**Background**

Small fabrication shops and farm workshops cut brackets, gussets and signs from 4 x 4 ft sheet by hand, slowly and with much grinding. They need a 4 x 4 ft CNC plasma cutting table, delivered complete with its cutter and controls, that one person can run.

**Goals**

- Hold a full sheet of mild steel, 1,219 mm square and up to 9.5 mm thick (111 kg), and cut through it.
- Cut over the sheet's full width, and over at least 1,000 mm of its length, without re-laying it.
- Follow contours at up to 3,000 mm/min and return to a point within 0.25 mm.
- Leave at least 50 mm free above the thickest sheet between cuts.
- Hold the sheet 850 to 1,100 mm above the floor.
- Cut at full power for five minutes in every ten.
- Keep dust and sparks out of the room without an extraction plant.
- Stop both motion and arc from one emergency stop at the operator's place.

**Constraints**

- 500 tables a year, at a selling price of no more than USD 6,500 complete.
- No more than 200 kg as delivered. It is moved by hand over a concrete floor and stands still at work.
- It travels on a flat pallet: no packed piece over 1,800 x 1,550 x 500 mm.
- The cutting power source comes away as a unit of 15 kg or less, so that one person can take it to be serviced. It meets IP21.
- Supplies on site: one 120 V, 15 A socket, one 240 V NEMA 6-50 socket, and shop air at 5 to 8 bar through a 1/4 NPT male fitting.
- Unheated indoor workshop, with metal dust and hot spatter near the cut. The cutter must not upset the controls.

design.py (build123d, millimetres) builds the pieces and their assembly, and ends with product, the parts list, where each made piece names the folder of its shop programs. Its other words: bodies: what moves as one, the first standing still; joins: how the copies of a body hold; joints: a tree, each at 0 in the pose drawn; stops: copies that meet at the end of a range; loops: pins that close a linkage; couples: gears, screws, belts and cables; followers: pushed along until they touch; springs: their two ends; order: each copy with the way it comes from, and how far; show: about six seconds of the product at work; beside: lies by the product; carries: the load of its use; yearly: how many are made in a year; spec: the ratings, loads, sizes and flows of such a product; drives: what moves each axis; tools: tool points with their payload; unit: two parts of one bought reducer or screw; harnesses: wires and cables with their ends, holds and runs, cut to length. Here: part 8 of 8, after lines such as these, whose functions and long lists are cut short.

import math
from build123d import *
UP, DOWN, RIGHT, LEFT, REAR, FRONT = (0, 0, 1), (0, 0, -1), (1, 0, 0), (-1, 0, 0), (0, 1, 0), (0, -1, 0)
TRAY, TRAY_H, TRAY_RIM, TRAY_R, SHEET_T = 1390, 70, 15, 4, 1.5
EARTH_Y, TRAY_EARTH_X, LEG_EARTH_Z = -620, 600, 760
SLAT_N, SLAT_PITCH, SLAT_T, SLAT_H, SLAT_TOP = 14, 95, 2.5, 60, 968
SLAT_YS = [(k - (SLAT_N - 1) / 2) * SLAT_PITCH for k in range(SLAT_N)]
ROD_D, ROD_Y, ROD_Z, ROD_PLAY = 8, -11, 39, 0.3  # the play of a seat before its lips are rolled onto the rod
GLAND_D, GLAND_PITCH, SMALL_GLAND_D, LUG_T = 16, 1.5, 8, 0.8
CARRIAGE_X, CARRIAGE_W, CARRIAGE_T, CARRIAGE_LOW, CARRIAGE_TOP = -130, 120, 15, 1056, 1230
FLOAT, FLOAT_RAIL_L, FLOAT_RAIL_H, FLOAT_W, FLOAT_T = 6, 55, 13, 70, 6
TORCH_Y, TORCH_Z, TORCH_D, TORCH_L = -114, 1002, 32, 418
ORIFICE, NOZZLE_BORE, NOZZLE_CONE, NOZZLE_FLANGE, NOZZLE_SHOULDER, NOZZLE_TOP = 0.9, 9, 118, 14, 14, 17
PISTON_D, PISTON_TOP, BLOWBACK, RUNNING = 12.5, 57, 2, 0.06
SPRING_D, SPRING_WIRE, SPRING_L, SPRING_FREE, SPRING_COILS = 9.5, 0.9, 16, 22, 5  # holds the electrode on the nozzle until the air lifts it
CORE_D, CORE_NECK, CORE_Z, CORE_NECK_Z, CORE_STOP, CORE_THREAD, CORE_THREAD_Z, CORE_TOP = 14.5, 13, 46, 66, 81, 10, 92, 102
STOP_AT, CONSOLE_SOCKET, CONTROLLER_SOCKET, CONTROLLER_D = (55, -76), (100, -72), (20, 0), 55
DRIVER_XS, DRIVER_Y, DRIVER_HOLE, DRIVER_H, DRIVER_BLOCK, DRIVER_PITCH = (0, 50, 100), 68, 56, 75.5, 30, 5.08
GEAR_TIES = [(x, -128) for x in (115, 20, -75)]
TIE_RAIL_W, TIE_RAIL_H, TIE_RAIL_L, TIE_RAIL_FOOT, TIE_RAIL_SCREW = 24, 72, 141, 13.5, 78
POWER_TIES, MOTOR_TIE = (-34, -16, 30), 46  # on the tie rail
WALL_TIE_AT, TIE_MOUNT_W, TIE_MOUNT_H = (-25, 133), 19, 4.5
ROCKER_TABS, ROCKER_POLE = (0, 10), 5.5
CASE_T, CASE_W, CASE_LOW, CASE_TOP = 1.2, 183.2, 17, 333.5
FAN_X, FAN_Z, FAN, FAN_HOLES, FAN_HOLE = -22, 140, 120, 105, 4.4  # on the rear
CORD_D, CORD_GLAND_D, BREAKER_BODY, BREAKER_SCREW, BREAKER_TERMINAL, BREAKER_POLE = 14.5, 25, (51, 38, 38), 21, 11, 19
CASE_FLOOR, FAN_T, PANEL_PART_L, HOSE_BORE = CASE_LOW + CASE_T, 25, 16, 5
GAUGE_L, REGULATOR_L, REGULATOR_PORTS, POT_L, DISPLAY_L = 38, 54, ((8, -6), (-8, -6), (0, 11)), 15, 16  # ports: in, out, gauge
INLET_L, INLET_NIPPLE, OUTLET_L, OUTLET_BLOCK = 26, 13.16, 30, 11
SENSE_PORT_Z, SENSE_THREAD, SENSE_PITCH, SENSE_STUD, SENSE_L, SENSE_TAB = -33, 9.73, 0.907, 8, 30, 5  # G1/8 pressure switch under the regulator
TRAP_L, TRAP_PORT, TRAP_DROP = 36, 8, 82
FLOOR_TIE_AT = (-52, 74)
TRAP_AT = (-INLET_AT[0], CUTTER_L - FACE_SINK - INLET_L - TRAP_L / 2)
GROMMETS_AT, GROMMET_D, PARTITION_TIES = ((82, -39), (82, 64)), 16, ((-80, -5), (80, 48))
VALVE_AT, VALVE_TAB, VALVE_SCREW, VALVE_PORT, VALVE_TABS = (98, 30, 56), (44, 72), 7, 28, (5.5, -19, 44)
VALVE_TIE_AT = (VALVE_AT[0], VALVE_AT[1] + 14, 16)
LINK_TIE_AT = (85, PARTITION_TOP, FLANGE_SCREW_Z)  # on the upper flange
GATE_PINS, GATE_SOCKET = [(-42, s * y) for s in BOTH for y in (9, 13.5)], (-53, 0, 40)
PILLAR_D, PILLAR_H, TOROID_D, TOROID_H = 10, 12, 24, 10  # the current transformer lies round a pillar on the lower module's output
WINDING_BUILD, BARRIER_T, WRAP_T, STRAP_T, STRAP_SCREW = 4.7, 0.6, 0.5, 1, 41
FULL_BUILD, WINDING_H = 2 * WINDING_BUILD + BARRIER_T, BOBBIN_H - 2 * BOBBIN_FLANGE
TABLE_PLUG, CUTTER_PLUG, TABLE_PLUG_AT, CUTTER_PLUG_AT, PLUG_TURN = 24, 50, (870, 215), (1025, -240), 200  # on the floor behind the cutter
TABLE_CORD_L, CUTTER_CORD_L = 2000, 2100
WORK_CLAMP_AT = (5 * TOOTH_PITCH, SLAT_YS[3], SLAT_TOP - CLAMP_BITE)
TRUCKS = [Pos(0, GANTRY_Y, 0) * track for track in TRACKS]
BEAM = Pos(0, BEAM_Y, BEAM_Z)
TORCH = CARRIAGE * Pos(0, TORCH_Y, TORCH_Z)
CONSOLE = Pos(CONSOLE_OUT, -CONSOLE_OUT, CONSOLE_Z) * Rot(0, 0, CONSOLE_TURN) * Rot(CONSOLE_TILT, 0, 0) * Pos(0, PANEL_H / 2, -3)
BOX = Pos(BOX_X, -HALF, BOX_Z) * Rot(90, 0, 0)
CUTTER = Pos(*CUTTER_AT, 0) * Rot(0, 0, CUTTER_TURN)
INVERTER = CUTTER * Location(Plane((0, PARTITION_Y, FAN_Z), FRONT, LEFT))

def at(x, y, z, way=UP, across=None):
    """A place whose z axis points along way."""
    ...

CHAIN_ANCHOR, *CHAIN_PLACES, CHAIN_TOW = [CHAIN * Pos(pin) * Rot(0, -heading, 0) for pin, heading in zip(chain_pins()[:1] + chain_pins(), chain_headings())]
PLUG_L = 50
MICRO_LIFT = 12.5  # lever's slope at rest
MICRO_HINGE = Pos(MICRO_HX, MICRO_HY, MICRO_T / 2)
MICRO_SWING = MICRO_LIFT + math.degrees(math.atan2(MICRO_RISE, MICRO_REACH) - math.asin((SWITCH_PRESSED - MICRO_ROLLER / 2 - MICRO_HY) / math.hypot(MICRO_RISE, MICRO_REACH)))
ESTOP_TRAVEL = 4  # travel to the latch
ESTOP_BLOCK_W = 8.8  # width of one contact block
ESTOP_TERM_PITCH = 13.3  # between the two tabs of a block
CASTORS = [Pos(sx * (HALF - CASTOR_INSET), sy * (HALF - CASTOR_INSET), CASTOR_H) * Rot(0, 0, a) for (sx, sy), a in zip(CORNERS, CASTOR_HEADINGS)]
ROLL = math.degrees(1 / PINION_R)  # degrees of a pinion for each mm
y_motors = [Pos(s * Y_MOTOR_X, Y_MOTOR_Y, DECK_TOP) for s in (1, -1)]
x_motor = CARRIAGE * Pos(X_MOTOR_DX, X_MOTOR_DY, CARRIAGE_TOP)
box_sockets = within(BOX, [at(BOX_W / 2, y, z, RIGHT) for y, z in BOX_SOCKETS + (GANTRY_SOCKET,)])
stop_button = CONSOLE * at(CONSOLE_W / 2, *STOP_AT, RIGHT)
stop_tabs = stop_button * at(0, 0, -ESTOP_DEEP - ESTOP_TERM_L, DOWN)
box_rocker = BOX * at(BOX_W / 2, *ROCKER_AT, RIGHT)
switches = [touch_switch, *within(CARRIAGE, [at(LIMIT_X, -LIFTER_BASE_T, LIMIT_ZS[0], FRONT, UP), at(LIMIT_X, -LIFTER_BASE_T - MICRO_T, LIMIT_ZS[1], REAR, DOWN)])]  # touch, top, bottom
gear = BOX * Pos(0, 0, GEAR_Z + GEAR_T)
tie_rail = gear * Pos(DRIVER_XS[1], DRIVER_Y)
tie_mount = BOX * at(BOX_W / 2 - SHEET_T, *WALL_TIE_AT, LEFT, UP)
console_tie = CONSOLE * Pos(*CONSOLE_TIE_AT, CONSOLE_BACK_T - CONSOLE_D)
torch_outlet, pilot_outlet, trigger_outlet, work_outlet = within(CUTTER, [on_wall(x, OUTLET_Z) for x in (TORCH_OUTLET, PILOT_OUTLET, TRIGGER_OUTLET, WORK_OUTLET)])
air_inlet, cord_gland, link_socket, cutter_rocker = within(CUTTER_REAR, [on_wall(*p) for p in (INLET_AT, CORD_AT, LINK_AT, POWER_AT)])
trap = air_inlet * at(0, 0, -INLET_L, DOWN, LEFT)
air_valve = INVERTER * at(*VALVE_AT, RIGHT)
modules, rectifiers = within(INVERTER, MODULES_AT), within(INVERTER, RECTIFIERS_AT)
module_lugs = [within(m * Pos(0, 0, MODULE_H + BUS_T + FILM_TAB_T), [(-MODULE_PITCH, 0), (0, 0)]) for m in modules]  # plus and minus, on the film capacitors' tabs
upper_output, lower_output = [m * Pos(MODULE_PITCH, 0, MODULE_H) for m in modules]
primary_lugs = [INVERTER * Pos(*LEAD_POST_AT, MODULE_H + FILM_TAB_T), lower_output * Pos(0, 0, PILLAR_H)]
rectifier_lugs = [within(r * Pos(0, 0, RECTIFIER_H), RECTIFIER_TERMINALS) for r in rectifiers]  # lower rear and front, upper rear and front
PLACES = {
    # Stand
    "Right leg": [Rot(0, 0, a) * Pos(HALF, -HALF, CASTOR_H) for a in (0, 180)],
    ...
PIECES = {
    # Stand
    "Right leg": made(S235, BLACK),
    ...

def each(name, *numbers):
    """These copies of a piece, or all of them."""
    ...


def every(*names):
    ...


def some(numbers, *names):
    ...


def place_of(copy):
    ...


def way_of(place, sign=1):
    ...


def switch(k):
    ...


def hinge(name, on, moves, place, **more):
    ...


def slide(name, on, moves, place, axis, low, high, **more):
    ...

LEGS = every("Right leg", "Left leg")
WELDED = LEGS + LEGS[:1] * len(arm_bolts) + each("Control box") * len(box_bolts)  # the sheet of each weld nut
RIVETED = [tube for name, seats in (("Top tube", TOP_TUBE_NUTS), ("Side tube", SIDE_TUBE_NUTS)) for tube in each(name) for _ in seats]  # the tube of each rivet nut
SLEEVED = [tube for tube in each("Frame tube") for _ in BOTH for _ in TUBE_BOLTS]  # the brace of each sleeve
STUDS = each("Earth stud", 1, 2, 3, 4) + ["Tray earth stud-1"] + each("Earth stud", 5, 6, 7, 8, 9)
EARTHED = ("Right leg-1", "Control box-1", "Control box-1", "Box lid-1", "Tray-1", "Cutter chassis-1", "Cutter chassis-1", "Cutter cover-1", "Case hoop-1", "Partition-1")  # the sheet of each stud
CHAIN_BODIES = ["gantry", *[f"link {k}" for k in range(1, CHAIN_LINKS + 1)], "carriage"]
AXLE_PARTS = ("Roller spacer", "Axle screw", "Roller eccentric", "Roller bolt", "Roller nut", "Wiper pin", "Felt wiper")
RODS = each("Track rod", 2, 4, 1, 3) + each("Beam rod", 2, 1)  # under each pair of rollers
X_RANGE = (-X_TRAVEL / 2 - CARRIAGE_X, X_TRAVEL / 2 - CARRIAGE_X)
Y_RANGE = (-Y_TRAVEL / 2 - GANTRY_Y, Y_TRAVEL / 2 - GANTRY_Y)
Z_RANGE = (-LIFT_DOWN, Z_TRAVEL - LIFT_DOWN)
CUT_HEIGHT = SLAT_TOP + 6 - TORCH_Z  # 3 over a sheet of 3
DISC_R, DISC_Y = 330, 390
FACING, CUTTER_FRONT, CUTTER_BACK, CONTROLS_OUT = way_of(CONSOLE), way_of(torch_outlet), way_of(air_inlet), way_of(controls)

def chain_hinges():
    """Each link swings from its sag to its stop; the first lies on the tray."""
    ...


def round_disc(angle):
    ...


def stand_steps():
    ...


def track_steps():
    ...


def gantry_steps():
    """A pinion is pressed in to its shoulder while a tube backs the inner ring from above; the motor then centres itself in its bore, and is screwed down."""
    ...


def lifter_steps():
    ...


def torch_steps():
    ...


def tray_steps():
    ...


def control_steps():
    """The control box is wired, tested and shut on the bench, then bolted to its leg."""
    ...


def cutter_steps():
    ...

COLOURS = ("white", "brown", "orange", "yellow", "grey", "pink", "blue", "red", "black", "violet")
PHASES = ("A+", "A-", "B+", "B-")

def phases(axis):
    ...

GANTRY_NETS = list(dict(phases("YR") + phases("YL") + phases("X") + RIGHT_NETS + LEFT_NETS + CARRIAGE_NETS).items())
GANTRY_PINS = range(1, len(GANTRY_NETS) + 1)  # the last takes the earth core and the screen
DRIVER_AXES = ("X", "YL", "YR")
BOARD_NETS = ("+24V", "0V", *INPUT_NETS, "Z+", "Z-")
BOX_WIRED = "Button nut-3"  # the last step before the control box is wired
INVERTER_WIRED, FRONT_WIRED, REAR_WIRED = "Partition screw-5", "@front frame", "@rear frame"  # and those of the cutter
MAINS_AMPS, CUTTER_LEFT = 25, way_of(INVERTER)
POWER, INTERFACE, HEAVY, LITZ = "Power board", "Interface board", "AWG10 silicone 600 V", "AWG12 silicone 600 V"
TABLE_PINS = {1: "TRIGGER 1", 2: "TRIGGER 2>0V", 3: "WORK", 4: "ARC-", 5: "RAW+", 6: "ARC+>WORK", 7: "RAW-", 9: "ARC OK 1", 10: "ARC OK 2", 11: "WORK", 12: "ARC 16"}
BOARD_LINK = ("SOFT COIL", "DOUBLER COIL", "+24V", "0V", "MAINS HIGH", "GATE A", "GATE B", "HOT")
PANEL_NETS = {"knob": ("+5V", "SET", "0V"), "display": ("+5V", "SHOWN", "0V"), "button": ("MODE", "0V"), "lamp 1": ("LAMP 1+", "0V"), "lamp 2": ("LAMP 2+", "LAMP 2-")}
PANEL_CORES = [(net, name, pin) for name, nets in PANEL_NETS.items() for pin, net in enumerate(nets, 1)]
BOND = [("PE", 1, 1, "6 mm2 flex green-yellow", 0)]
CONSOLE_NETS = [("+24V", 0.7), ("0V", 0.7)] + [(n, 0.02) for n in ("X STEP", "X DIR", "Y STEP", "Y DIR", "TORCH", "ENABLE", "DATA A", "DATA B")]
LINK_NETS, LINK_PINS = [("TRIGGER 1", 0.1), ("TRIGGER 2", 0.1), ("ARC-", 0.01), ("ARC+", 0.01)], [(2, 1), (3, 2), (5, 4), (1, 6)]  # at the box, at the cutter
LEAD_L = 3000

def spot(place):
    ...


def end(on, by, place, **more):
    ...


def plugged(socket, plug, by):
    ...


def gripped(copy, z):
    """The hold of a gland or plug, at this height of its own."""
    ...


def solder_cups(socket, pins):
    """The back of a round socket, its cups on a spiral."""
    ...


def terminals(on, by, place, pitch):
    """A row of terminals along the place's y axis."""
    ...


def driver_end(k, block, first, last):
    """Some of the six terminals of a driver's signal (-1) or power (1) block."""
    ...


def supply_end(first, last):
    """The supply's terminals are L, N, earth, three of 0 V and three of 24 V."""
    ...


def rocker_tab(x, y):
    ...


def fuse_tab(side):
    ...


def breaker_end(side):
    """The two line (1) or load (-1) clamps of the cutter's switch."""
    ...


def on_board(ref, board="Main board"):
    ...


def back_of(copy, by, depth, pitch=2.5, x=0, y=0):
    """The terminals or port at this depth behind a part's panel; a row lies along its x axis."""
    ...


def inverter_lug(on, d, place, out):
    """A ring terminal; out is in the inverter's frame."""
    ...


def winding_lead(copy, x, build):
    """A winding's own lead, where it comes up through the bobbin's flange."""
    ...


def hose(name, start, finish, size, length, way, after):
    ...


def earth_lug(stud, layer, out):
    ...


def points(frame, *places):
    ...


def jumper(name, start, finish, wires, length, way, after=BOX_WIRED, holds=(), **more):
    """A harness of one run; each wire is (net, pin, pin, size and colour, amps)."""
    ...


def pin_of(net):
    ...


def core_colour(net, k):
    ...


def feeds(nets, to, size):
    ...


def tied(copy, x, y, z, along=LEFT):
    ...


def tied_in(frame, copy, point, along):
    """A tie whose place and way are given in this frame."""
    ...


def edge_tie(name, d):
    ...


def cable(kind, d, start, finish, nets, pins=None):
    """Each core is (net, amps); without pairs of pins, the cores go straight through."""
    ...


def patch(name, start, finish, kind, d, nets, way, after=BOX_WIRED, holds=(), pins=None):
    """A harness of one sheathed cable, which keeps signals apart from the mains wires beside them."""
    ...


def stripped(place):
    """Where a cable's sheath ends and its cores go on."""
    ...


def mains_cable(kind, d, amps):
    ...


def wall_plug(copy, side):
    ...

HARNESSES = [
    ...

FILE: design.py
    {"name": "Work lead",
     "ends": {"plug": plugged("Work socket-1", "Work plug-1", "screw"), "clamp": end("Work clamp-1", "screw", Pos(*WORK_CLAMP_AT) * at(11, 0, 75, (0.6, 0, 0.8), REAR))},
     "runs": [["clamp", LEAD_L - PLUG_L, [307, -365, 1088], [370, -385, 1100], [461, -420, 1082], [574, -470, 1043], [800, -570, 1010], [965, -640, 984], [1030, -700, 915], [1023, -735, 787], [1000, -735, 651],
               [985, -785, 575], [1055, -840, 512], [1104, -850, 428], [1085, -810, 294], [1025, -730, 134], [1040, -640, 25], [1058, -500, 12], [1025, -400, 12], [965, -435, 12], [990, -600, 12],
               [1000, -750, 4], [1020, -820, 4], [1070, -850, 4], [1165, -850, 25], "plug"]],
     "cables": [cable("1x10 flex cable", 7.9, "plug", "clamp", [("WORK", 31)])]},  # 40 A at 60 % duty
    {"name": "Link",
     "ends": {"box": plugged("Small socket-1", "Small plug-1", "M17 7"), "cutter": plugged("Large socket-5", "Large plug-5", "M23 12")},
     "runs": [["box", LEAD_L - 2 * PLUG_L, [1000, -812, 585], [1042, -795, 500], [1060, -775, 399], [1035, -720, 267], [1000, -670, 131], [985, -600, 20], [935, -380, 4], [830, -100, 4],
               [725, 225, 4], [725, 380, 4], [820, 430, 4], [910, 325, 4], [1040, 20, 4], [1125, -135, 4], [1230, -200, 20], [1257, -240, 100], [1245, -270, 240], "cutter"]],
     "cables": [cable("4x0.5 screened cable", 6.2, "box", "cutter", LINK_NETS, LINK_PINS)]},
    {"name": "Table cord", "after": BOX_WIRED,
     "ends": {"wall": {**wall_plug("Table plug-1", TABLE_PLUG), "after": "Table plug-1"}, "strip": stripped(box_sockets[1] * at(0, 0, -22, DOWN)),
              "fuse": {**fuse_tab(-1), "fitted_in_place": True}, "switch": {**rocker_tab(ROCKER_TABS[1], -ROCKER_POLE), "fitted_in_place": True},
              "earth": {**earth_lug(1, 0, FRONT), "fitted_in_place": True}},
     "holds": {"gland": gripped("Box gland-1", 7), "wall tie": tied_in(tie_mount, "Tie mount-1", (0, 0, TIE_MOUNT_H + 2.9), REAR)},
     "runs": [["wall", TABLE_CORD_L, [840, 305, 4], [805, 365, 4], [755, 345, 4], [760, 240, 4], [870, -50, 4], [980, -300, 4],
               [1020, -560, 4], [1012, -690, 80], [1030, -745, 201], [1080, -790, 348], [1077, -825, 458], [1033, -825, 510], "gland", 29, "strip"],
              {"via": ["strip", 102, *points(BOX, (148, 36, 120), (162, 8, 130)), "wall tie", 108, *points(BOX, (165, -60, 126), (136, -85, 108)), "fuse"], "cover": "sleeve"},
              {"via": ["strip", 115, *points(BOX, (130, 15, 105)), "switch"], "cover": "sleeve"},
              ["wall tie", 130, *points(BOX, (176, -80, 136), (180, -104, 115)), "earth"]],
     "cables": [mains_cable("3x1 cable", 7, 4)],
     "wires": [["L", "strip.1", "fuse.1", "1 mm2 black", 4], ["N", "strip.2", "switch.1", "1 mm2 white", 4], ["PE", "strip.3", "earth.1", "1 mm2 green-yellow"]]},
    jumper("Fuse wire", fuse_tab(1), rocker_tab(ROCKER_TABS[1], ROCKER_POLE), [("L FUSED", 1, 1, "1 mm2 black", 4)], 105, points(BOX, (132, -50, 112))),
    {"name": "Supply mains", "after": BOX_WIRED,
     "ends": {"switch": rocker_tab(ROCKER_TABS[0], 0), "earth": earth_lug(1, 1, DOWN), "supply": supply_end(1, 3)},
     "holds": {f"tie {k}": tied("Gear plate-1", *spot(gear * Pos(x, y, 3.2))) for k, (x, y) in enumerate(GEAR_TIES)} | {"edge": edge_tie("mains", 5.8)},
     "runs": [{"via": ["switch", 140, *points(BOX, (135, -42, 94), (156, -62, 45)), "edge", 58, *points(BOX, (143, -123, 21)), "tie 0"], "cover": "sleeve"},
              ["earth", 105, *points(BOX, (172, -135, 45)), "tie 0"],
              {"via": ["tie 0", 96, "tie 1", 96, "tie 2"], "cover": "sleeve"}, ["tie 2", 85, *points(BOX, (-120, -135, 30)), "supply"]],
     "wires": [["L SWITCHED", "switch.1", "supply.1", "1 mm2 black", 4], ["N SWITCHED", "switch.2", "supply.2", "1 mm2 white", 4], ["PE", "earth.1", "supply.3", "1 mm2 green-yellow"]]},
    jumper("Lid strap", earth_lug(1, 2, REAR), {**earth_lug(3, 0, DOWN), "after": "Earth washer-4"}, [("PE", 1, 1, "1.5 mm2 flex green-yellow", 0)], 260,
           points(BOX, (168, -108, 36), (125, -128, 70), (92, -142, 115))),
    jumper("Box strap", earth_lug(2, 0, UP), earth_lug(0, 1, DOWN), BOND, 255, [[555, -675, 635], [670, -630, 690]], "Box bolt-4"),
    jumper("Tray strap", earth_lug(0, 0, UP), earth_lug(4, 0, RIGHT), BOND, 145, [[655, EARTH_Y, 820]], "Earth washer-5"),
    jumper("Board supply", supply_end(6, 7), on_board("J1"), [("SUPPLY", 2, 1, "1.5 mm2 red", 8), ("0V", 1, 2, "1.5 mm2 blue", 8)], 145,
           points(BOX, (-80, -122, 44), (-48, -112, 70), (-14, -98, 74)), cover="twisted"),
    {"name": "Driver power", "after": BOX_WIRED,
     "ends": {"board": on_board("J2"), **{axis: driver_end(k, 1, 1, 2) for k, axis in enumerate(DRIVER_AXES, 1)}},
     "holds": {f"{axis} tie": tied_in(tie_rail, "Tie rail-1", (x, 0, TIE_RAIL_H + 2.6), REAR) for axis, x in zip(DRIVER_AXES, POWER_TIES)},
     "runs": [{"via": ["board", length, *points(tie_rail, (x / 2 - 20, -72, 72), (x, -35, 78)), f"{axis} tie", 78, *points(tie_rail, (x, 16, 88), (x, 20, 104)), axis], "cover": "twisted"}
              for axis, x, length in zip(DRIVER_AXES, POWER_TIES, (120, 125, 148))],
     "wires": [[net, f"board.{first + k}", f"{axis}.{pin}", f"1 mm2 {colour}", 2]
               for k, axis in enumerate(DRIVER_AXES) for net, first, pin, colour in (("DRIVES", 1, 2, "red"), ("0V", 4, 1, "blue"))]},
    {"name": "Driver signals", "after": BOX_WIRED,
     "ends": {"board": on_board("J3"), **{axis: driver_end(k, -1, 1, 4) for k, axis in enumerate(DRIVER_AXES, 1)}},
     "runs": [["board", length, *points(BOX, (75, -20, 70), ((75 + x) / 2, 2, 122)), axis] for axis, x, length in zip(DRIVER_AXES, DRIVER_XS, (149, 135, 135))],
     "cables": [cable("4x0.14 grey cable", 3.7, "board", axis, [(net, 0.02) for net in (f"{axis} PULSE", "0V", f"{axis} WAY", "0V")], [(4 * k + pin, pin) for pin in (1, 2, 3, 4)])
                for k, axis in enumerate(DRIVER_AXES)]},  # PUL+, PUL-, DIR+, DIR-; with ENA open a driver is enabled
    {"name": "Gantry socket wires", "after": BOX_WIRED,
     "ends": {"main": solder_cups("Large socket-4", GANTRY_PINS), "board": on_board("J5") | {"keyed": "a red housing"}, "earth": earth_lug(1, 3, UP),
              **{axis: driver_end(k, 1, 3, 6) for k, axis in enumerate(DRIVER_AXES, 1)}},
     "holds": {"edge": edge_tie("gantry", 5.6), "rail": tied_in(tie_rail, "Tie rail-1", (MOTOR_TIE, 0, TIE_RAIL_H + 4.5), LEFT)},
     "runs": [{"via": ["main", 85, *points(BOX, (150, 48, 48), (143, 30, 22)), "edge", 115, *points(BOX, (144, -20, 38), (140, -55, 58)), "board"], "cover": "sleeve"},
              ["edge", 125, *points(BOX, (165, -25, 40), (180, -65, 62)), "earth"], ["main", 94, *points(BOX, (148, 59, 68), (126, 66, 92)), "rail"],
              ["rail", 149, *points(BOX, (60, 76, 110), (16, 98, 126)), "X"], ["rail", 122, *points(BOX, (66, 68, 106), (52, 84, 130)), "YL"],
              ["main", 149, *points(BOX, (142, 66, 72), (134, 88, 116), (112, 101, 126)), "YR"]],
     "cables": [cable("4x0.34 grey cable", 5, "main", axis, phases(axis), [(pin_of(f"{axis} {p}"), k) for k, p in enumerate(PHASES, 1)]) for axis in DRIVER_AXES],
     "wires": feeds([(net, dict(GANTRY_NETS)[net]) for net in BOARD_NETS], "board", "AWG24") + feeds(GANTRY_NETS[-1:], "earth", "AWG20")},
    patch("Console socket wires", solder_cups("Small socket-2", range(1, 11)), on_board("J4"), "10x0.14 grey cable", 5.4, CONSOLE_NETS,
          [116, *points(BOX, (148, 112, 45), (139, 68, 24)), "edge", 119, *points(BOX, (131, 8, 40), (133, -22, 64))], holds={"edge": edge_tie("console", 5.4)}),
    patch("Link socket wires", solder_cups("Small socket-1", range(1, 8)), on_board("J6"), "4x0.14 grey screened cable", 4.4, LINK_NETS,
          [142, *points(BOX, (146, 116, 92), (150, 102, 36)), "link 1", 76, "link 2", 142, *points(BOX, (152, -36, 36), (142, -68, 70))],
          holds={name: edge_tie(name, 4.4) for name in ("link 1", "link 2")}, pins=[(pin, k) for k, (pin, _) in enumerate(LINK_PINS, 1)]),
    {"name": "Console wires", "after": "Small socket nut-5",  # the tails let the housing be lifted off
     "ends": {"socket": solder_cups("Small socket-5", range(1, 11)), "strip": stripped(CONSOLE * at(65, 10, -92, REAR)),
              "controller": end("Controller-1", "pluggable 3.81 9", CONSOLE * at(*CONTROLLER_SOCKET, -CONTROLLER_D, DOWN), row=way_of(CONSOLE * at(0, 0, 0, RIGHT))),
              "stop": end("Emergency stop contacts-1", "solder", stop_tabs, pins=dict(zip("1234", points(stop_tabs, *GridLocations(ESTOP_BLOCK_W, ESTOP_TERM_PITCH, 2, 2)))))},
     "holds": {"tie": tied_in(console_tie, "Tie mount-2", (0, 0, TIE_MOUNT_H + 2.7), REAR)},
     "runs": [["socket", 140, *points(CONSOLE, (88, -84, -68), (64, -80, -92)), "tie", 49.5, "strip"],
              ["strip", 110, *points(CONSOLE, (52, 36, -98), (26, 22, -100)), "controller"], ["strip", 110, *points(CONSOLE, (72, 58, -88)), "stop"]],
     "cables": [cable("10x0.14 grey cable", 5.4, "socket", "strip", CONSOLE_NETS)],
     "wires": [[net, f"strip.{k}", to, f"AWG26 {COLOURS[k - 1]}", amps] for k, (net, amps) in enumerate(CONSOLE_NETS, 1)
               for to in {"+24V": ("stop.1", "stop.3"), "ENABLE": ("stop.4",)}.get(net, (f"controller.{k - (k > 8)}",))]
     + [["CONTROLLER 24V", "stop.2", "controller.1", "AWG24 red", 0.7]]},
]

CUTTER_HARNESSES = [
    {"name": "Cutter cord", "after": REAR_WIRED,
     "ends": {"wall": {**wall_plug("Cutter plug-1", CUTTER_PLUG), "after": "Cutter plug-1"}, "strip": stripped(cord_gland * at(0, 0, -16, DOWN)),
              "switch": {**breaker_end(1), "fitted_in_place": True}, "earth": {**earth_lug(5, 0, CUTTER_LEFT), "fitted_in_place": True}},
     "holds": {"gland": gripped("Cord gland-1", 7)},
     "runs": [["wall", CUTTER_CORD_L, [975, -120, 14], [860, 15, 16], [745, 170, 12], [675, 330, 8], [675, 460, 8], [750, 535, 8], [850, 510, 8],
               [945, 335, 8], [1075, 20, 8], [1128, -140, 35], [1145, -225, 110], [1152, -275, 205], "gland", 23, "strip"],
              {"via": ["strip", 140, *points(CUTTER, (-68, 305, 236), (-80, 268, 250), (-74, 266, 288)), "switch"], "cover": "sleeve"},
              ["strip", 290, *points(CUTTER, (-60, 313, 225), (-72, 310, 150), (-70, 306, 50)), "earth"]],
     "cables": [mains_cable("3x6 cable", CORD_D, MAINS_AMPS)],
     "wires": [["L", "strip.1", "switch.1", "6 mm2 flex black", MAINS_AMPS], ["N", "strip.2", "switch.2", "6 mm2 flex white", MAINS_AMPS], ["PE", "strip.3", "earth.1", "6 mm2 flex green-yellow"]]},
    jumper("Partition strap", earth_lug(6, 0, CUTTER_LEFT), earth_lug(9, 0, CUTTER_FRONT), BOND, 80, points(CUTTER, (16, 120, 32)), INVERTER_WIRED),
    jumper("Cover strap", earth_lug(8, 0, DOWN), {**earth_lug(7, 0, UP), "after": "Earth washer-8"}, BOND, 215, points(CUTTER, (76, 50, 185), (80, 112, 160), (84, 112, 115)), FRONT_WIRED),
    jumper("Cutter mains", breaker_end(-1), on_board("J1", POWER), [("L SWITCHED", 1, 1, f"{HEAVY} black", MAINS_AMPS), ("N SWITCHED", 2, 2, f"{HEAVY} white", MAINS_AMPS)], 110,
           points(CUTTER, (-48, 272, 292), (-56, 268, 272), (-56, 288, 262)), REAR_WIRED),
    {"name": "Rectifier feed", "after": INVERTER_WIRED,
     "ends": {"board": on_board("J2", POWER), "N": inverter_lug("Mains rectifier-1", 4, rectifier_lugs[0][0], LEFT), "L": inverter_lug("Mains rectifier-1", 4, rectifier_lugs[0][1], FRONT)},
     "holds": {"fork": tied("Partition-1", *spot(INVERTER * Pos(*PARTITION_TIES[0], SHEET_T + 5)), DOWN)},
     "runs": [{"via": ["board", 142, *points(CUTTER, (-50, 288, 220), (-22, 297, 178)), "fork"], "cover": "sleeve"}, ["fork", 74, "N"],
              ["fork", 138, *points(CUTTER, (-13, 288, 75), (-13, 248, 58)), "L"]],
     "wires": [["N SWITCHED", "board.1", "N.1", f"{HEAVY} white", MAINS_AMPS], ["L SOFT", "board.2", "L.1", f"{HEAVY} black", MAINS_AMPS]]},
    {"name": "Capacitor leads", "after": INVERTER_WIRED,
     "ends": {"board": on_board("J3", POWER), **{pole: inverter_lug(f"Bus bar-{k + 1}", 5, module_lugs[0][k], REAR) for k, pole in enumerate(("plus", "minus"))}},
     "runs": [["board", 85, *points(CUTTER, (-56, y + 4, 226), (-44, y + 2, 206)), pole] for pole, y in (("plus", 250), ("minus", 228))],
     "wires": [["LINK+", "board.1", "plus.1", f"{HEAVY} red", 26], ["LINK-", "board.2", "minus.1", f"{HEAVY} blue", 26]]},
    {"name": "Gate wires", "after": INVERTER_WIRED,
     "ends": {"board": on_board("J5", POWER), "thermostat": terminals("Thermostat-1", "spade 4.8", place_of("Thermostat-1") * Pos(0, 0, 16), 10),
              **{f"driver {k}": terminals(f"Gate driver-{k}", "JST XH 4", module * Pos(*GATE_SOCKET), 2.5) | {"keyed": "a numbered sleeve"} for k, module in enumerate(modules, 1)}},
     "holds": {"fork": {"at": spot(CUTTER * Pos(-76, 166, 190)), "along": list(DOWN)}},
     "runs": [["board", 80, *points(CUTTER, (-70, 164, 220)), "fork"], ["fork", 74, "thermostat"],
              *[{"via": ["fork", length, *points(CUTTER, (-74, 205, z), (-70, 260, z)), f"driver {k}"], "cover": "twisted"} for k, length, z in ((1, 140, 172), (2, 149, 144))]],
     "wires": [[net, f"board.{4 * k + pin}", f"driver {k + 1}.{pin}", f"AWG24 600 V {COLOURS[pin]}", 0.05]
               for k, gates in enumerate((("GATE A", "GATE B"), ("GATE B", "GATE A"))) for pin, net in enumerate(("+24V", "0V", *gates), 1)]
     + [[net, f"board.{8 + pin}", f"thermostat.{pin}", "AWG22 600 V white", 0.01] for pin, net in enumerate(("HOT", "0V"), 1)]},
    jumper("Primary lead 1", winding_lead("Primary winding-1", 3, WINDING_BUILD / 2), inverter_lug("Blocking capacitor-1", 5, primary_lugs[0], (-0.6, -0.8, 0)),
           [("PRIMARY 1", 1, 1, f"{LITZ} white", 22)], 134, points(CUTTER, (-66, 236, 100), (-58, 205, 120), (-46, 184, 142)), INVERTER_WIRED),
    jumper("Primary lead 2", winding_lead("Primary winding-1", 8.5, WINDING_BUILD / 2), inverter_lug("Terminal pillar-1", 5, primary_lugs[1], FRONT),
           [("PRIMARY 2", 1, 1, f"{LITZ} white", 22)], 88, points(CUTTER, (-56, 236, 96), (-46, 212, 99)), INVERTER_WIRED),
    jumper("Current sense wires", terminals("Current transformer-1", "lead", lower_output * at(0, TOROID_D / 2, TOROID_H / 2, REAR, UP), 1.6), on_board("J13", INTERFACE),
           [(f"SENSE {k}", k, k, "AWG24 600 V white", 0.11) for k in (1, 2)], 270, points(CUTTER, (-46, 190, 164), (-46, 150, 174), (-20, 136, 202), (8, 135, 205), (30, 130, 225)), INVERTER_WIRED, cover="twisted"),
    {"name": "Snubber leads", "after": INVERTER_WIRED,
     "ends": {"board": on_board("J1", "Snubber board"),
              **{pole: inverter_lug("Output rectifier-1", 4, rectifier_lugs[1][k] * Pos(0, 0, LUG_T), out) for pole, k, out in (("plus", 3, (0.3, 1, 0)), ("minus", 1, FRONT))}},
     "runs": [["board", 75, *points(CUTTER, (-42, 152, 130)), "plus"], ["board", 140, *points(CUTTER, (-48, 150, 112), (-36, 172, 84), (-24, 178, 58)), "minus"]],
     "wires": [["OUT+", "board.1", "plus.1", "AWG20 silicone 600 V red", 0.3], ["OUT-", "board.3", "minus.1", "AWG20 silicone 600 V blue", 0.3]]},
    *[jumper(f"Secondary lead {k + 1}", winding_lead("Secondary winding-1", x, FULL_BUILD - WINDING_BUILD / 2), inverter_lug("Output rectifier-1", 4, rectifier_lugs[1][2 * k], LEFT),
             [(f"SECONDARY {k + 1}", 1, 1, f"{LITZ} yellow", 22)], length, points(CUTTER, *way), INVERTER_WIRED)
      for k, (x, length, way) in enumerate(((-8.5, 99, ((-60, 212, 90), (-25, 210, 89))), (-3, 114, ((-64, 214, 97), (-25, 210, 101)))))],
    jumper("Choke feed", winding_lead("Choke winding-1", 7, WINDING_BUILD * 0.6), inverter_lug("Output rectifier-1", 4, rectifier_lugs[1][1], RIGHT),
           [("OUT-", 1, 1, f"{HEAVY} blue", 31)], 100, points(CUTTER, (-55, 138, 98), (-22, 132, 92)), INVERTER_WIRED),
    {"name": "Output feed", "after": INVERTER_WIRED,
     "ends": {"rectifier": inverter_lug("Output rectifier-1", 4, rectifier_lugs[1][3], RIGHT), "board": on_board("J1", INTERFACE)},
     "holds": {"tie": tied("Partition-1", *spot(INVERTER * Pos(*PARTITION_TIES[1], -2.8)), UP)},
     "runs": [["rectifier", 128, *points(CUTTER, (0, 138, 101), (18, 138, 122)), "tie", 120, *points(CUTTER, (30, 143, 215), (52, 162, 232)), "board"]],
     "wires": [["OUT+", "rectifier.1", "board.1", f"{HEAVY} red", 31]]},
    {"name": "Electrode leads", "after": FRONT_WIRED,
     "ends": {"choke": winding_lead("Choke winding-1", -7, FULL_BUILD - WINDING_BUILD * 0.6), "board": on_board("J3", INTERFACE),
              "outlet": end("Torch outlet-1", "screw", torch_outlet * at(OUTLET_BLOCK / 2, 0, 8 - OUTLET_L, RIGHT), amps=60)},
     "holds": {"floor": tied_in(CUTTER, "Cutter chassis-1", (*FLOOR_TIE_AT, CASE_FLOOR + 2.7), RIGHT)},
     "runs": [["choke", 145, *points(CUTTER, (-76, 115, 94), (-80, 88, 55), (-72, 76, 26)), "floor", 105, *points(CUTTER, (-26, 62, 30), (-24, 34, 50)), "outlet"],
              ["outlet", 350, *points(CUTTER, (-32, 34, 70), (20, 100, 170), (50, 150, 218), (52, 198, 222)), "board"]],
     "wires": [["ELECTRODE", "choke.1", "outlet.1", f"{HEAVY} blue", 31], ["ELECTRODE", "outlet.1", "board.1", "AWG20 silicone 600 V blue", 0.01]]},
    jumper("Work wire", on_board("J11", INTERFACE), back_of("Work socket-1", "screw", PANEL_PART_L) | {"amps": 200}, [("WORK", 1, 1, f"{HEAVY} red", 31)], 285,
           points(CUTTER, (62, 184, 215), (68, 130, 130), (56, 55, 58)), FRONT_WIRED),
    jumper("Pilot wire", on_board("J2", INTERFACE), back_of("Pilot post-1", "solder", PANEL_PART_L), [("PILOT", 1, 1, "AWG18 silicone 600 V red", 15)], 305,
           points(CUTTER, (40, 150, 258), (15, 118, 205), (-10, 55, 70)), FRONT_WIRED),
    jumper("Trigger wires", on_board("J5", INTERFACE), solder_cups("Small socket-6", (1, 2)), [(net, k, k, "AWG24 600 V white", 0.01) for k, net in enumerate(("TRIGGER 1", "0V"), 1)], 335,
           points(CUTTER, (34, 125, 295), (34, 80, 230), (20, 50, 75)), FRONT_WIRED, cover="twisted"),
    jumper("Pressure wires", on_board("J12", INTERFACE),
           terminals("Pressure switch-1", "spade 6.3", place_of("Pressure switch-1") * at(0, 0, SENSE_L + 3, UP, REAR), 2 * SENSE_TAB),
           [(net, k, k, "AWG22 600 V white", 0.01) for k, net in enumerate(("+24V", "AIR OK"), 1)], 285,
           points(CUTTER, (40, 170, 300), (24, 110, 262), (0, 60, 170), (-35, 40, 148)), FRONT_WIRED, cover="twisted"),
    jumper("Valve wires", on_board("J9", INTERFACE) | {"keyed": "a red housing"},
           terminals("Air valve-1", "spade 6.3", air_valve * at(0, VALVE_TABS[1] + 4, VALVE_TABS[2], FRONT, UP), 2 * VALVE_TABS[0]),
           [("+24V", 1, 1, "AWG22 red", 0.2), ("VALVE COIL", 2, 2, "AWG22 black", 0.2)], 142,
           [*points(CUTTER, (32, 132, 278), (5, 116, 228)), "tab", 72, *points(CUTTER, (-8, 104, 166), (-4, 84, 168))], INVERTER_WIRED,
           {"tab": tied_in(INVERTER * Pos(1.6, 0), "Partition-1", VALVE_TIE_AT, FRONT)}, cover="twisted"),
    patch("Board link", on_board("J4", POWER), on_board("J6", INTERFACE), "8x0.14 grey cable", 4.9, [(net, 0.7 if net in ("+24V", "0V") else 0.05) for net in BOARD_LINK],
          [122, *points(CUTTER, (-50, 166, 316), (-26, 137, 325)), "flange", 118, *points(CUTTER, (48, 127, 320), (70, 146, 310))], INVERTER_WIRED,
          {"flange": tied_in(INVERTER * Pos(0, 2.5), "Partition-1", LINK_TIE_AT, DOWN)}),
    {"name": "Panel wires", "after": FRONT_WIRED,
     "ends": {"board": on_board("J10", INTERFACE), "knob": back_of("Potentiometer-1", "solder", POT_L + 4, 5, y=-8), "display": back_of("Current display-1", "JST XH 3", DISPLAY_L),
              "button": back_of("Mode button-1", "lead", PANEL_PART_L), **{f"lamp {k}": back_of(f"Lamp-{k}", "solder", 4) for k in (1, 2)}},
     "holds": {"fork": {"at": spot(CUTTER * Pos(50, 108, 282)), "along": CUTTER_FRONT}},
     "runs": [{"via": ["board", 142, *points(CUTTER, (46, 205, 305), (52, 150, 292)), "fork"], "cover": "sleeve"},
              *[["fork", length, name] for name, length in zip(PANEL_NETS, (108, 80, 92, 98, 106))]],
     "cables": [cable(f"{len(nets)}x0.14 grey cable", 3.5, "board", name, [(net, 0.02) for net in nets], [(k, pin) for k, (_, part, pin) in enumerate(PANEL_CORES, 1) if part == name])
                for name, nets in PANEL_NETS.items() if "lamp" not in name],
     "wires": [[net, f"board.{k}", f"{name}.{pin}", f"AWG26 {core_colour(net, k)}", 0.02] for k, (net, name, pin) in enumerate(PANEL_CORES, 1) if "lamp" in name]},
    jumper("Fan wires", terminals("Fan-1", "lead", place_of("Fan-1") * at(7, FAN / 2, 5 - FAN_T, REAR, UP), 1.6), on_board("J7", INTERFACE),
           [("+24V", 1, 1, "AWG24 red", 0.25), ("0V", 2, 2, "AWG24 black", 0.25)], 130, points(CUTTER, (18, 330, 260), (34, 312, 278)), REAR_WIRED, cover="twisted"),
    patch("Table socket wires", solder_cups("Large socket-5", range(1, 13)) | {"after": "Large socket nut-5"}, on_board("J4", INTERFACE), "12x0.14 600 V grey cable", 6.6, [(net, 0.01) for net in TABLE_PINS.values()],
          [148, *points(CUTTER, (38, 292, 292), (32, 260, 265), (36, 258, 232))], REAR_WIRED, pins=[(pin, pin) for pin in TABLE_PINS]),
    hose("Inlet hose", end("Moisture trap-1", "fitting", trap * Pos(0, 0, TRAP_L + TRAP_PORT)), back_of("Air regulator-1", "fitting", REGULATOR_L, 0, *REGULATOR_PORTS[0]), (8, HOSE_BORE), 295,
         ((72, 215, 248), (66, 135, 248), (-15, 104, 238)), REAR_WIRED),
    hose("Valve hose", back_of("Air regulator-1", "fitting", REGULATOR_L, 0, *REGULATOR_PORTS[1]), end("Air valve-1", "fitting", air_valve * at(VALVE_PORT, 0, 12, RIGHT)), (8, HOSE_BORE), 67.5, (), FRONT_WIRED),
    hose("Outlet hose", end("Air valve-1", "fitting", air_valve * at(-VALVE_PORT, 0, 12, LEFT)), back_of("Torch outlet-1", "fitting", OUTLET_L), (8, HOSE_BORE), 126, (), FRONT_WIRED),
    hose("Gauge hose", back_of("Air regulator-1", "fitting", REGULATOR_L, 0, *REGULATOR_PORTS[2]), back_of("Pressure gauge-1", "fitting", GAUGE_L), (4, 2.5), 80, ((-47, 85, 270),), FRONT_WIRED),
    hose("Drain hose", end("Moisture trap-1", "fitting", trap * at(0, -TRAP_DROP, TRAP_L / 2, FRONT), after="Moisture trap-1"),
         {"by": "open", "at": spot(CUTTER * Pos(*TRAP_AT, CASE_LOW - 8)), "out": list(UP)}, (6, 4), 150, (), REAR_WIRED),
]

product = {
    "name": "4 x 4 ft CNC plasma cutting table",
    "yearly": 500,
    "pieces": {name: entry if "bought" in entry else {"folder": name.lower().replace(" ", "_"), **entry} for name, entry in PIECES.items()},
    "bodies": {
        "frame": LEGS,
        "gantry": every("Side plate", "Deck", "Deck screw", "Right upright", "Left upright", "Upright screw", "Y motor", "Y motor stator", "Y motor leads", "Pinion housing", "Right motor cover",
                        "Left motor cover", "Cover clinch nut", "Motor cover screw", "Beam", "Beam rod", "Beam stop post", "Beam buffer", "Beam face screw", "Beam screw", "Beam cap", "Beam cap screw",
                        "Chain tray", "Chain tray screw", "Chain fixed end", "Beam cable clip", "Lead clip", "Clip screw", "Upright gland", "Deck earth screw", "Socket plate", "Socket plate screw")
        + ["Rack-3", "Home target-3"] + each("Rack screw", *range(15, 22)) + some((1, 2), "Pinion bearing outer", "Home sensor", "Sensor nut", "Chain screw", "Chain nut") + some(range(1, 5), *AXLE_PARTS)
        + some(range(1, 9), "Roller hub", "Motor screw") + some(range(1, 4), "Large socket", "Large socket nut", "Large plug"),
        "carriage": every("Carriage plate", "Stop dog", "Motor mount", "Carriage screw", "X motor", "X motor stator", "X motor leads", "Chain bracket", "Chain moving end", "Bracket screw", "Lifter base", "Lifter screw",
                          "Lifter foot", "Lifter head", "Lifter end screw", "Lifter rod", "Stop sleeve", "Foot bearing outer", "Motor spacer", "Lifter gearbox", "Lifter motor", "Gearbox screw",
                          "Lifter cover", "Lifter cover screw", "Lifter gland", "Carriage earth screw", "Loom clip", "Loom clip screw")
        + switch(2)[:2] + switch(3)[:2] + each("Switch screw", 3, 4, 5, 6) + some((3, 4), "Chain screw", "Chain nut") + some([3], "Pinion bearing outer", "Home sensor", "Sensor nut") + some((5, 6), *AXLE_PARTS)
        + some(range(9, 13), "Roller hub", "Motor screw"),
        "lift": every("Lift block", "Guide bush", "Lead nut", "Lead nut screw", "Float rail", "Float rail screw", "Float stop pin", "Switch guard") + switch(1)[:2] + each("Switch screw", 1, 2),
        **{f"{name} lever": switch(k)[2:] for k, name in enumerate(("touch", "top", "bottom"), 1)},
        "torch": every("Float carriage", "Float plate", "Float plate screw", "Touch pin", "Clamp pad", "Torch clamp", "Clamp screw", "Pinch screw", "Torch insulator", "Stem spring", "Torch core",
                       "Anode sleeve", "Cap seal", "Pilot pin", "Diffuser", "Nozzle", "Cap liner", "Retaining cap", "Outer nozzle", "Cup nut", "Torch barrel", "Thrust washer", "Lead clamp ring", "Barrel plug"),
        "electrode": every("Air stem", "Air tube", "Piston seal", "Contact spring", "Electrode", "Hafnium insert"),
        "right pinion": ["Y pinion-1", "Y motor shaft-1", "Pinion set screw-1", "Pinion bearing inner-1"],
        "left pinion": ["Y pinion-2", "Y motor shaft-2", "Pinion set screw-2", "Pinion bearing inner-2"],
        "cross pinion": ["X pinion-1", "X motor shaft-1", "Pinion set screw-3", "Pinion bearing inner-3"],
        "lead screw": every("Lead screw", "Coupling", "Coupling set screw", "Lifter motor shaft", "Foot bearing inner"),
        **{f"{part} {k}": [f"Castor {part}-{k}"] for k in range(1, 5) for part in ("fork", "wheel")},
        **{f"roller {k}": [copy] for k, copy in enumerate(each("Roller"), 1)},
        **{body: [copy] for body, copy in zip(CHAIN_BODIES[1:], each("Chain link"))},
        "stop button": ["Emergency stop head-1"],
        "table rocker": ["Table switch rocker-1"],
        "cutter rocker": ["Cutter switch rocker-1"],
        "air knob": ["Air regulator knob-1"],
        "current knob": ["Current knob-1", "Potentiometer shaft-1"],
        "work clamp": ["Work clamp-1"],
    },
    "joins": [
        *[[foot, leg, "weld"] for foot, leg in zip(each("Foot plate"), LEGS)],  # MIG fillets
        *[[nut, leg, "weld"] for nut, leg in zip(each("Weld nut"), WELDED)],  # projection welds
        *[[nut, tube, "crimp"] for nut, tube in zip(each("Rivet nut"), RIVETED)],
        *[[copy, "Tray-1", "weld"] for copy in every("Tray side", "Drain boss", "Slat holder")],  # TIG
        *[[stud, host, "weld"] for stud, host in zip(STUDS, EARTHED)],  # capacitor discharge
        *[[sleeve, tube, "glue"] for sleeve, tube in zip(each("Brace sleeve"), SLEEVED)],
        *[["Tray-1", copy, "rests"] for copy in every("Tray bearer", "Top tube")],
        *[[slat, holder, "rests"] for slat in each("Slat") for holder in each("Slat holder")],
        *[[rod, bar, "crimp"] for rod, bar in zip(every("Track rod", "Beam rod"), each("Track", 1, 1, 2, 2) + each("Beam", 1, 1))],  # the seats' lips are rolled on
        *[[buffer, post, "glue"] for buffer, post in zip(every("Track buffer", "Beam buffer"), every("Track stop post", "Beam stop post"))],
        *[[copy, host, "press"] for name, host in (("Guide bush", "Lift block-1"), ("Float stop pin", "Lift block-1"), ("Touch pin", "Float plate-1"),
                                                   ("Foot bearing outer", "Lifter foot-1"), ("Arm clinch nut", "Console back-1"), ("Plate clinch nut", "Gear plate-1"),
                                                   ("Foot bearing inner", "Lead screw-1"), ("Hafnium insert", "Electrode-1"), ("Lid clinch nut", "Control box-1"),
                                                   ("Plate standoff", "Control box-1"), ("Board standoff", "Gear plate-1"), ("Current knob", "Potentiometer shaft-1"),
                                                   ("Cutter standoff", "Partition-1"), ("Union boot", "Torch union-1")) for copy in each(name)],
        *[[copy, host, "press"] for copy, host in zip(every("Stop sleeve", "Pinion housing", "Pinion bearing outer", "Pinion bearing inner"),
                                                      every("Lifter rod", "Deck", "Pinion housing", "Motor mount", "Y pinion", "X pinion"))],  # all bearings' light fits also have retaining compound
        ["Pilot pin-1", "Anode sleeve-1", "solder"], ["Air tube-1", "Air stem-1", "solder"],
        *[[f"Cover clinch nut-{k}", "Right motor cover-1" if k < 3 else "Left motor cover-1", "press"] for k in range(1, 5)],
        *[[copy, "Torch insulator-1", "glue"] for copy in every("Torch core", "Anode sleeve")],  # high-temperature epoxy
        ["Retaining cap-1", "Cap liner-1", "glue"],  # likewise
        ["Current transformer-1", "Terminal pillar-1", "glue"],  # silicone
        *[[copy, "Front frame-1", "glue"] for copy in each("Lamp")],
        *[[copy, "Box lid-1", "glue"] for copy in every("Lid seal", "Lid spacer")],
        ["Tie mount-1", "Control box-1", "glue"], ["Tie mount-2", "Console back-1", "glue"],
        *[[copy, host, "glue"] for name, host in (("Primary winding", "Bobbin-1"), ("Winding barrier", "Primary winding-1"), ("Secondary winding", "Winding barrier-1"),
                                                  ("Primary margin", "Bobbin-1"), ("Secondary margin", "Winding barrier-1"), ("Choke winding", "Bobbin-2"), ("Choke margin", "Bobbin-2")) for copy in each(name)],  # varnish
        *[[wrap, coil, "glue"] for wrap, coil in zip(each("Coil wrap"), every("Secondary winding", "Choke winding"))],  # likewise
        *[[copy, f"{core}-1", "glue"] for k, core in enumerate(("Ferrite core", "Powder core"), 1) for copy in (f"{core}-2", f"Bobbin-{k}")],
        ["Core strap-1", "Ferrite core-2", "glue"], ["Core strap-2", "Powder core-2", "glue"],  # dipped and baked with their straps on
        *[[driver, module, "solder"] for driver, module in zip(each("Gate driver"), each("Transistor module"))],
        ["Torch clamp-1", "Torch barrel-1", "clamp"],
        *[[copy, "Control box-1", "snap"] for copy in every("Table switch", "Vent filter")],
        ["Current display-1", "Front frame-1", "snap"],
    ],

    "joints": [
        slide("y axis", "frame", "gantry", TRUCKS[0], REAR, *Y_RANGE),
        slide("x axis", "gantry", "carriage", BEAM * Pos(CARRIAGE_X, ROD_Y, 0), RIGHT, *X_RANGE),
        slide("z axis", "carriage", "lift", PLACES["Lift block"][0], UP, *Z_RANGE),
        slide("float", "lift", "torch", PLACES["Float carriage"][0], UP, 0, FLOAT, holds_by="load"),
        slide("blowback", "torch", "electrode", TORCH * Pos(0, 0, PISTON_TOP), UP, 0, BLOWBACK, holds_by="load"),
        hinge("touch switch", "lift", "touch lever", switches[0] * MICRO_HINGE, range=[MICRO_SWING - MICRO_LIFT, MICRO_SWING]),
        hinge("top limit", "carriage", "top lever", switches[1] * MICRO_HINGE, range=[-MICRO_LIFT, 0]),
        hinge("bottom limit", "carriage", "bottom lever", switches[2] * MICRO_HINGE, range=[-MICRO_LIFT, 0]),
        hinge("right pinion", "gantry", "right pinion", y_motors[0]),
        hinge("left pinion", "gantry", "left pinion", y_motors[1]),
        hinge("cross pinion", "carriage", "cross pinion", x_motor),
        hinge("lead screw", "carriage", "lead screw", PLACES["Lead screw"][0]),
        *[hinge(f"roller {k}", "gantry" if k < 9 else "carriage", f"roller {k}", place) for k, place in enumerate(PLACES["Roller"], 1)],
        *[hinge(f"swivel {k}", "frame", f"fork {k}", place) for k, place in enumerate(CASTORS, 1)],
        *[hinge(f"wheel {k}", f"fork {k}", f"wheel {k}", place) for k, place in enumerate(PLACES["Castor wheel"], 1)],
        *chain_hinges(),
        slide("emergency stop", "frame", "stop button", stop_button, way_of(stop_button, -1), 0, ESTOP_TRAVEL),  # it latches, and a twist frees it
        hinge("table switch", "frame", "table rocker", box_rocker * at(0, 0, 0, FRONT), range=[0, 16]),
        hinge("cutter switch", "frame", "cutter rocker", cutter_rocker * at(0, 0, 0, FRONT), range=[0, 16]),
        hinge("air pressure", "frame", "air knob", PLACES["Air regulator"][0]),  # several turns between inner stops, and pushed in to lock
        hinge("current", "frame", "current knob", PLACES["Potentiometer"][0], range=[-150, 150]),
        slide("work clamp", "frame", "work clamp", Pos(*WORK_CLAMP_AT), UP, 0, 30, loose=True),  # its spring holds it; it stands in the gantry's path until it is clipped on elsewhere
    ],
    "loops": [{"between": CHAIN_BODIES[-2:], "at": list(CHAIN_TOW.position), "axis": list(REAR)}],
    "stops": [
        {"joint": "y axis", "at": Y_RANGE[0], "between": ["Side plate-1", "Track buffer-1"]},
        {"joint": "y axis", "at": Y_RANGE[1], "between": ["Side plate-1", "Track buffer-3"]},
        {"joint": "x axis", "at": X_RANGE[0], "between": ["Stop dog-1", "Beam buffer-1"]},
        {"joint": "x axis", "at": X_RANGE[1], "between": ["Stop dog-1", "Beam buffer-2"]},
        {"joint": "z axis", "at": Z_RANGE[0], "between": ["Lift block-1", "Lifter foot-1"]},
        {"joint": "z axis", "at": Z_RANGE[1], "between": ["Lift block-1", "Stop sleeve-1"]},
        *[{"joint": "float", "at": end, "between": ["Float plate-1", "Float stop pin-1"]} for end in (0, FLOAT)],
        {"joint": "blowback", "at": 0, "between": ["Electrode-1", "Nozzle-1"]},
        {"joint": "blowback", "at": BLOWBACK, "between": ["Air stem-1", "Torch core-1"]},
    ],
    "couples": [
        {"follows": "right pinion", "drive": "y axis", "ratio": -ROLL, "between": ["Y pinion-1", "Rack-1"]},
        {"follows": "left pinion", "drive": "y axis", "ratio": ROLL, "between": ["Y pinion-2", "Rack-2"]},
        {"follows": "cross pinion", "drive": "x axis", "ratio": -ROLL, "between": ["X pinion-1", "Rack-3"]},
        {"follows": "lead screw", "drive": "z axis", "ratio": -180, "between": ["Lead screw-1", "Lead nut-1"], "unit": True},
        *[{"follows": f"roller {k}", "drive": "y axis" if k < 9 else "x axis", "between": [f"Roller-{k}", RODS[(k - 1) // 2]], "friction": True} for k in range(1, 13)],
    ],
    "followers": [
        {"joint": "touch switch", "between": ["Lifter switch lever-1", "Touch pin-1"], "toward": 1},
        {"joint": "top limit", "between": ["Lifter switch lever-2", "Lift block-1"], "toward": 1},
        {"joint": "bottom limit", "between": ["Lifter switch lever-3", "Lift block-1"], "toward": 1},
    ],
    "springs": [{"copy": "Stem spring-1", "from": ["electrode", list((TORCH * Pos(0, 0, PISTON_TOP)).position)], "to": ["torch", list((TORCH * Pos(0, 0, PISTON_TOP + SPRING_L)).position)]}],
    # Steppers count with half their holding torque on the pinion's radius; the gantry has two. The lead screw's efficiency is 0.3, so it locks itself.
    "drives": [
        {"joint": "y axis", "by": ["Y motor-1", "Y motor shaft-1"], "rated": 158, "peak": 250, "speed": 150, "brake": False},
        {"joint": "x axis", "by": ["X motor-1", "X motor shaft-1"], "rated": 50, "peak": 80, "speed": 150, "brake": False},
        {"joint": "z axis", "by": ["Lifter gearbox-1", "Lifter motor shaft-1"], "rated": 185, "peak": 250, "speed": 33, "brake": False},
    ],
    "tools": [{"on": "Nozzle-1", "at": list(TORCH.position), "payload_kg": 0}, {"on": "Slat-7", "at": [0, SLAT_YS[6], SLAT_TOP], "payload_kg": 111}],
    "carries": [{"on": each("Slat"), "newtons": 1090}, {"on": ["Tray-1"], "newtons": 880}],  # a full sheet of 9.5, and 90 litres of water
    "harnesses": HARNESSES + CUTTER_HARNESSES,
    "beside": every("Cutter chassis", "Table plug", "Cutter plug"),
    "order": stand_steps() + tray_steps() + track_steps() + gantry_steps() + lifter_steps() + torch_steps() + control_steps() + cutter_steps(),
    "show": [
        {"move": {"z axis": 40, "y axis": DISC_Y}, "seconds": 0.8},
        {"move": {"z axis": CUT_HEIGHT}, "seconds": 0.5},
        {"move": {"blowback": BLOWBACK}, "seconds": 0.2},
        *[{"move": round_disc(angle), "seconds": 0.06, "steady": True} for angle in range(5, 361, 5)],
        {"move": {"blowback": 0, "z axis": 0, "y axis": 0}, "seconds": 0.8},
    ],
    "spec": {
        "grams": 170000,
        "size": [None, None, TORCH_Z + TORCH_L],
        "volts": 240, "watts": 4950, "ip": 21,  # the cutter's; the table has its own supply of 120 V
        "mates": [["Deck-1", "NEMA 23 mount"], ["Motor mount-1", "NEMA 23 mount"], ["Drain boss-1", "G1/2 port"], ["Air inlet-1", "1/4 NPT"], ["Work socket-1", "weld cable pin 9"]],
        "loads": [{"on": "Slat-7", "newtons": 200, "way": list(DOWN)}],  # a sheet's edge, as it is laid on
        "flows": [{"of": "air", "bar": 4.1, "in": spot(TORCH * Pos(0, 0, CORE_TOP - 2)), "out": spot(TORCH * Pos(0, 0, 1)), "open": {"blowback": BLOWBACK}, "bore": ORIFICE},
                  {"of": "air", "bar": 8, "in": spot(air_inlet * Pos(0, 0, 6)), "out": spot(torch_outlet * Pos(0, 0, PLUG_L - 2)), "bore": HOSE_BORE}],
    },
}
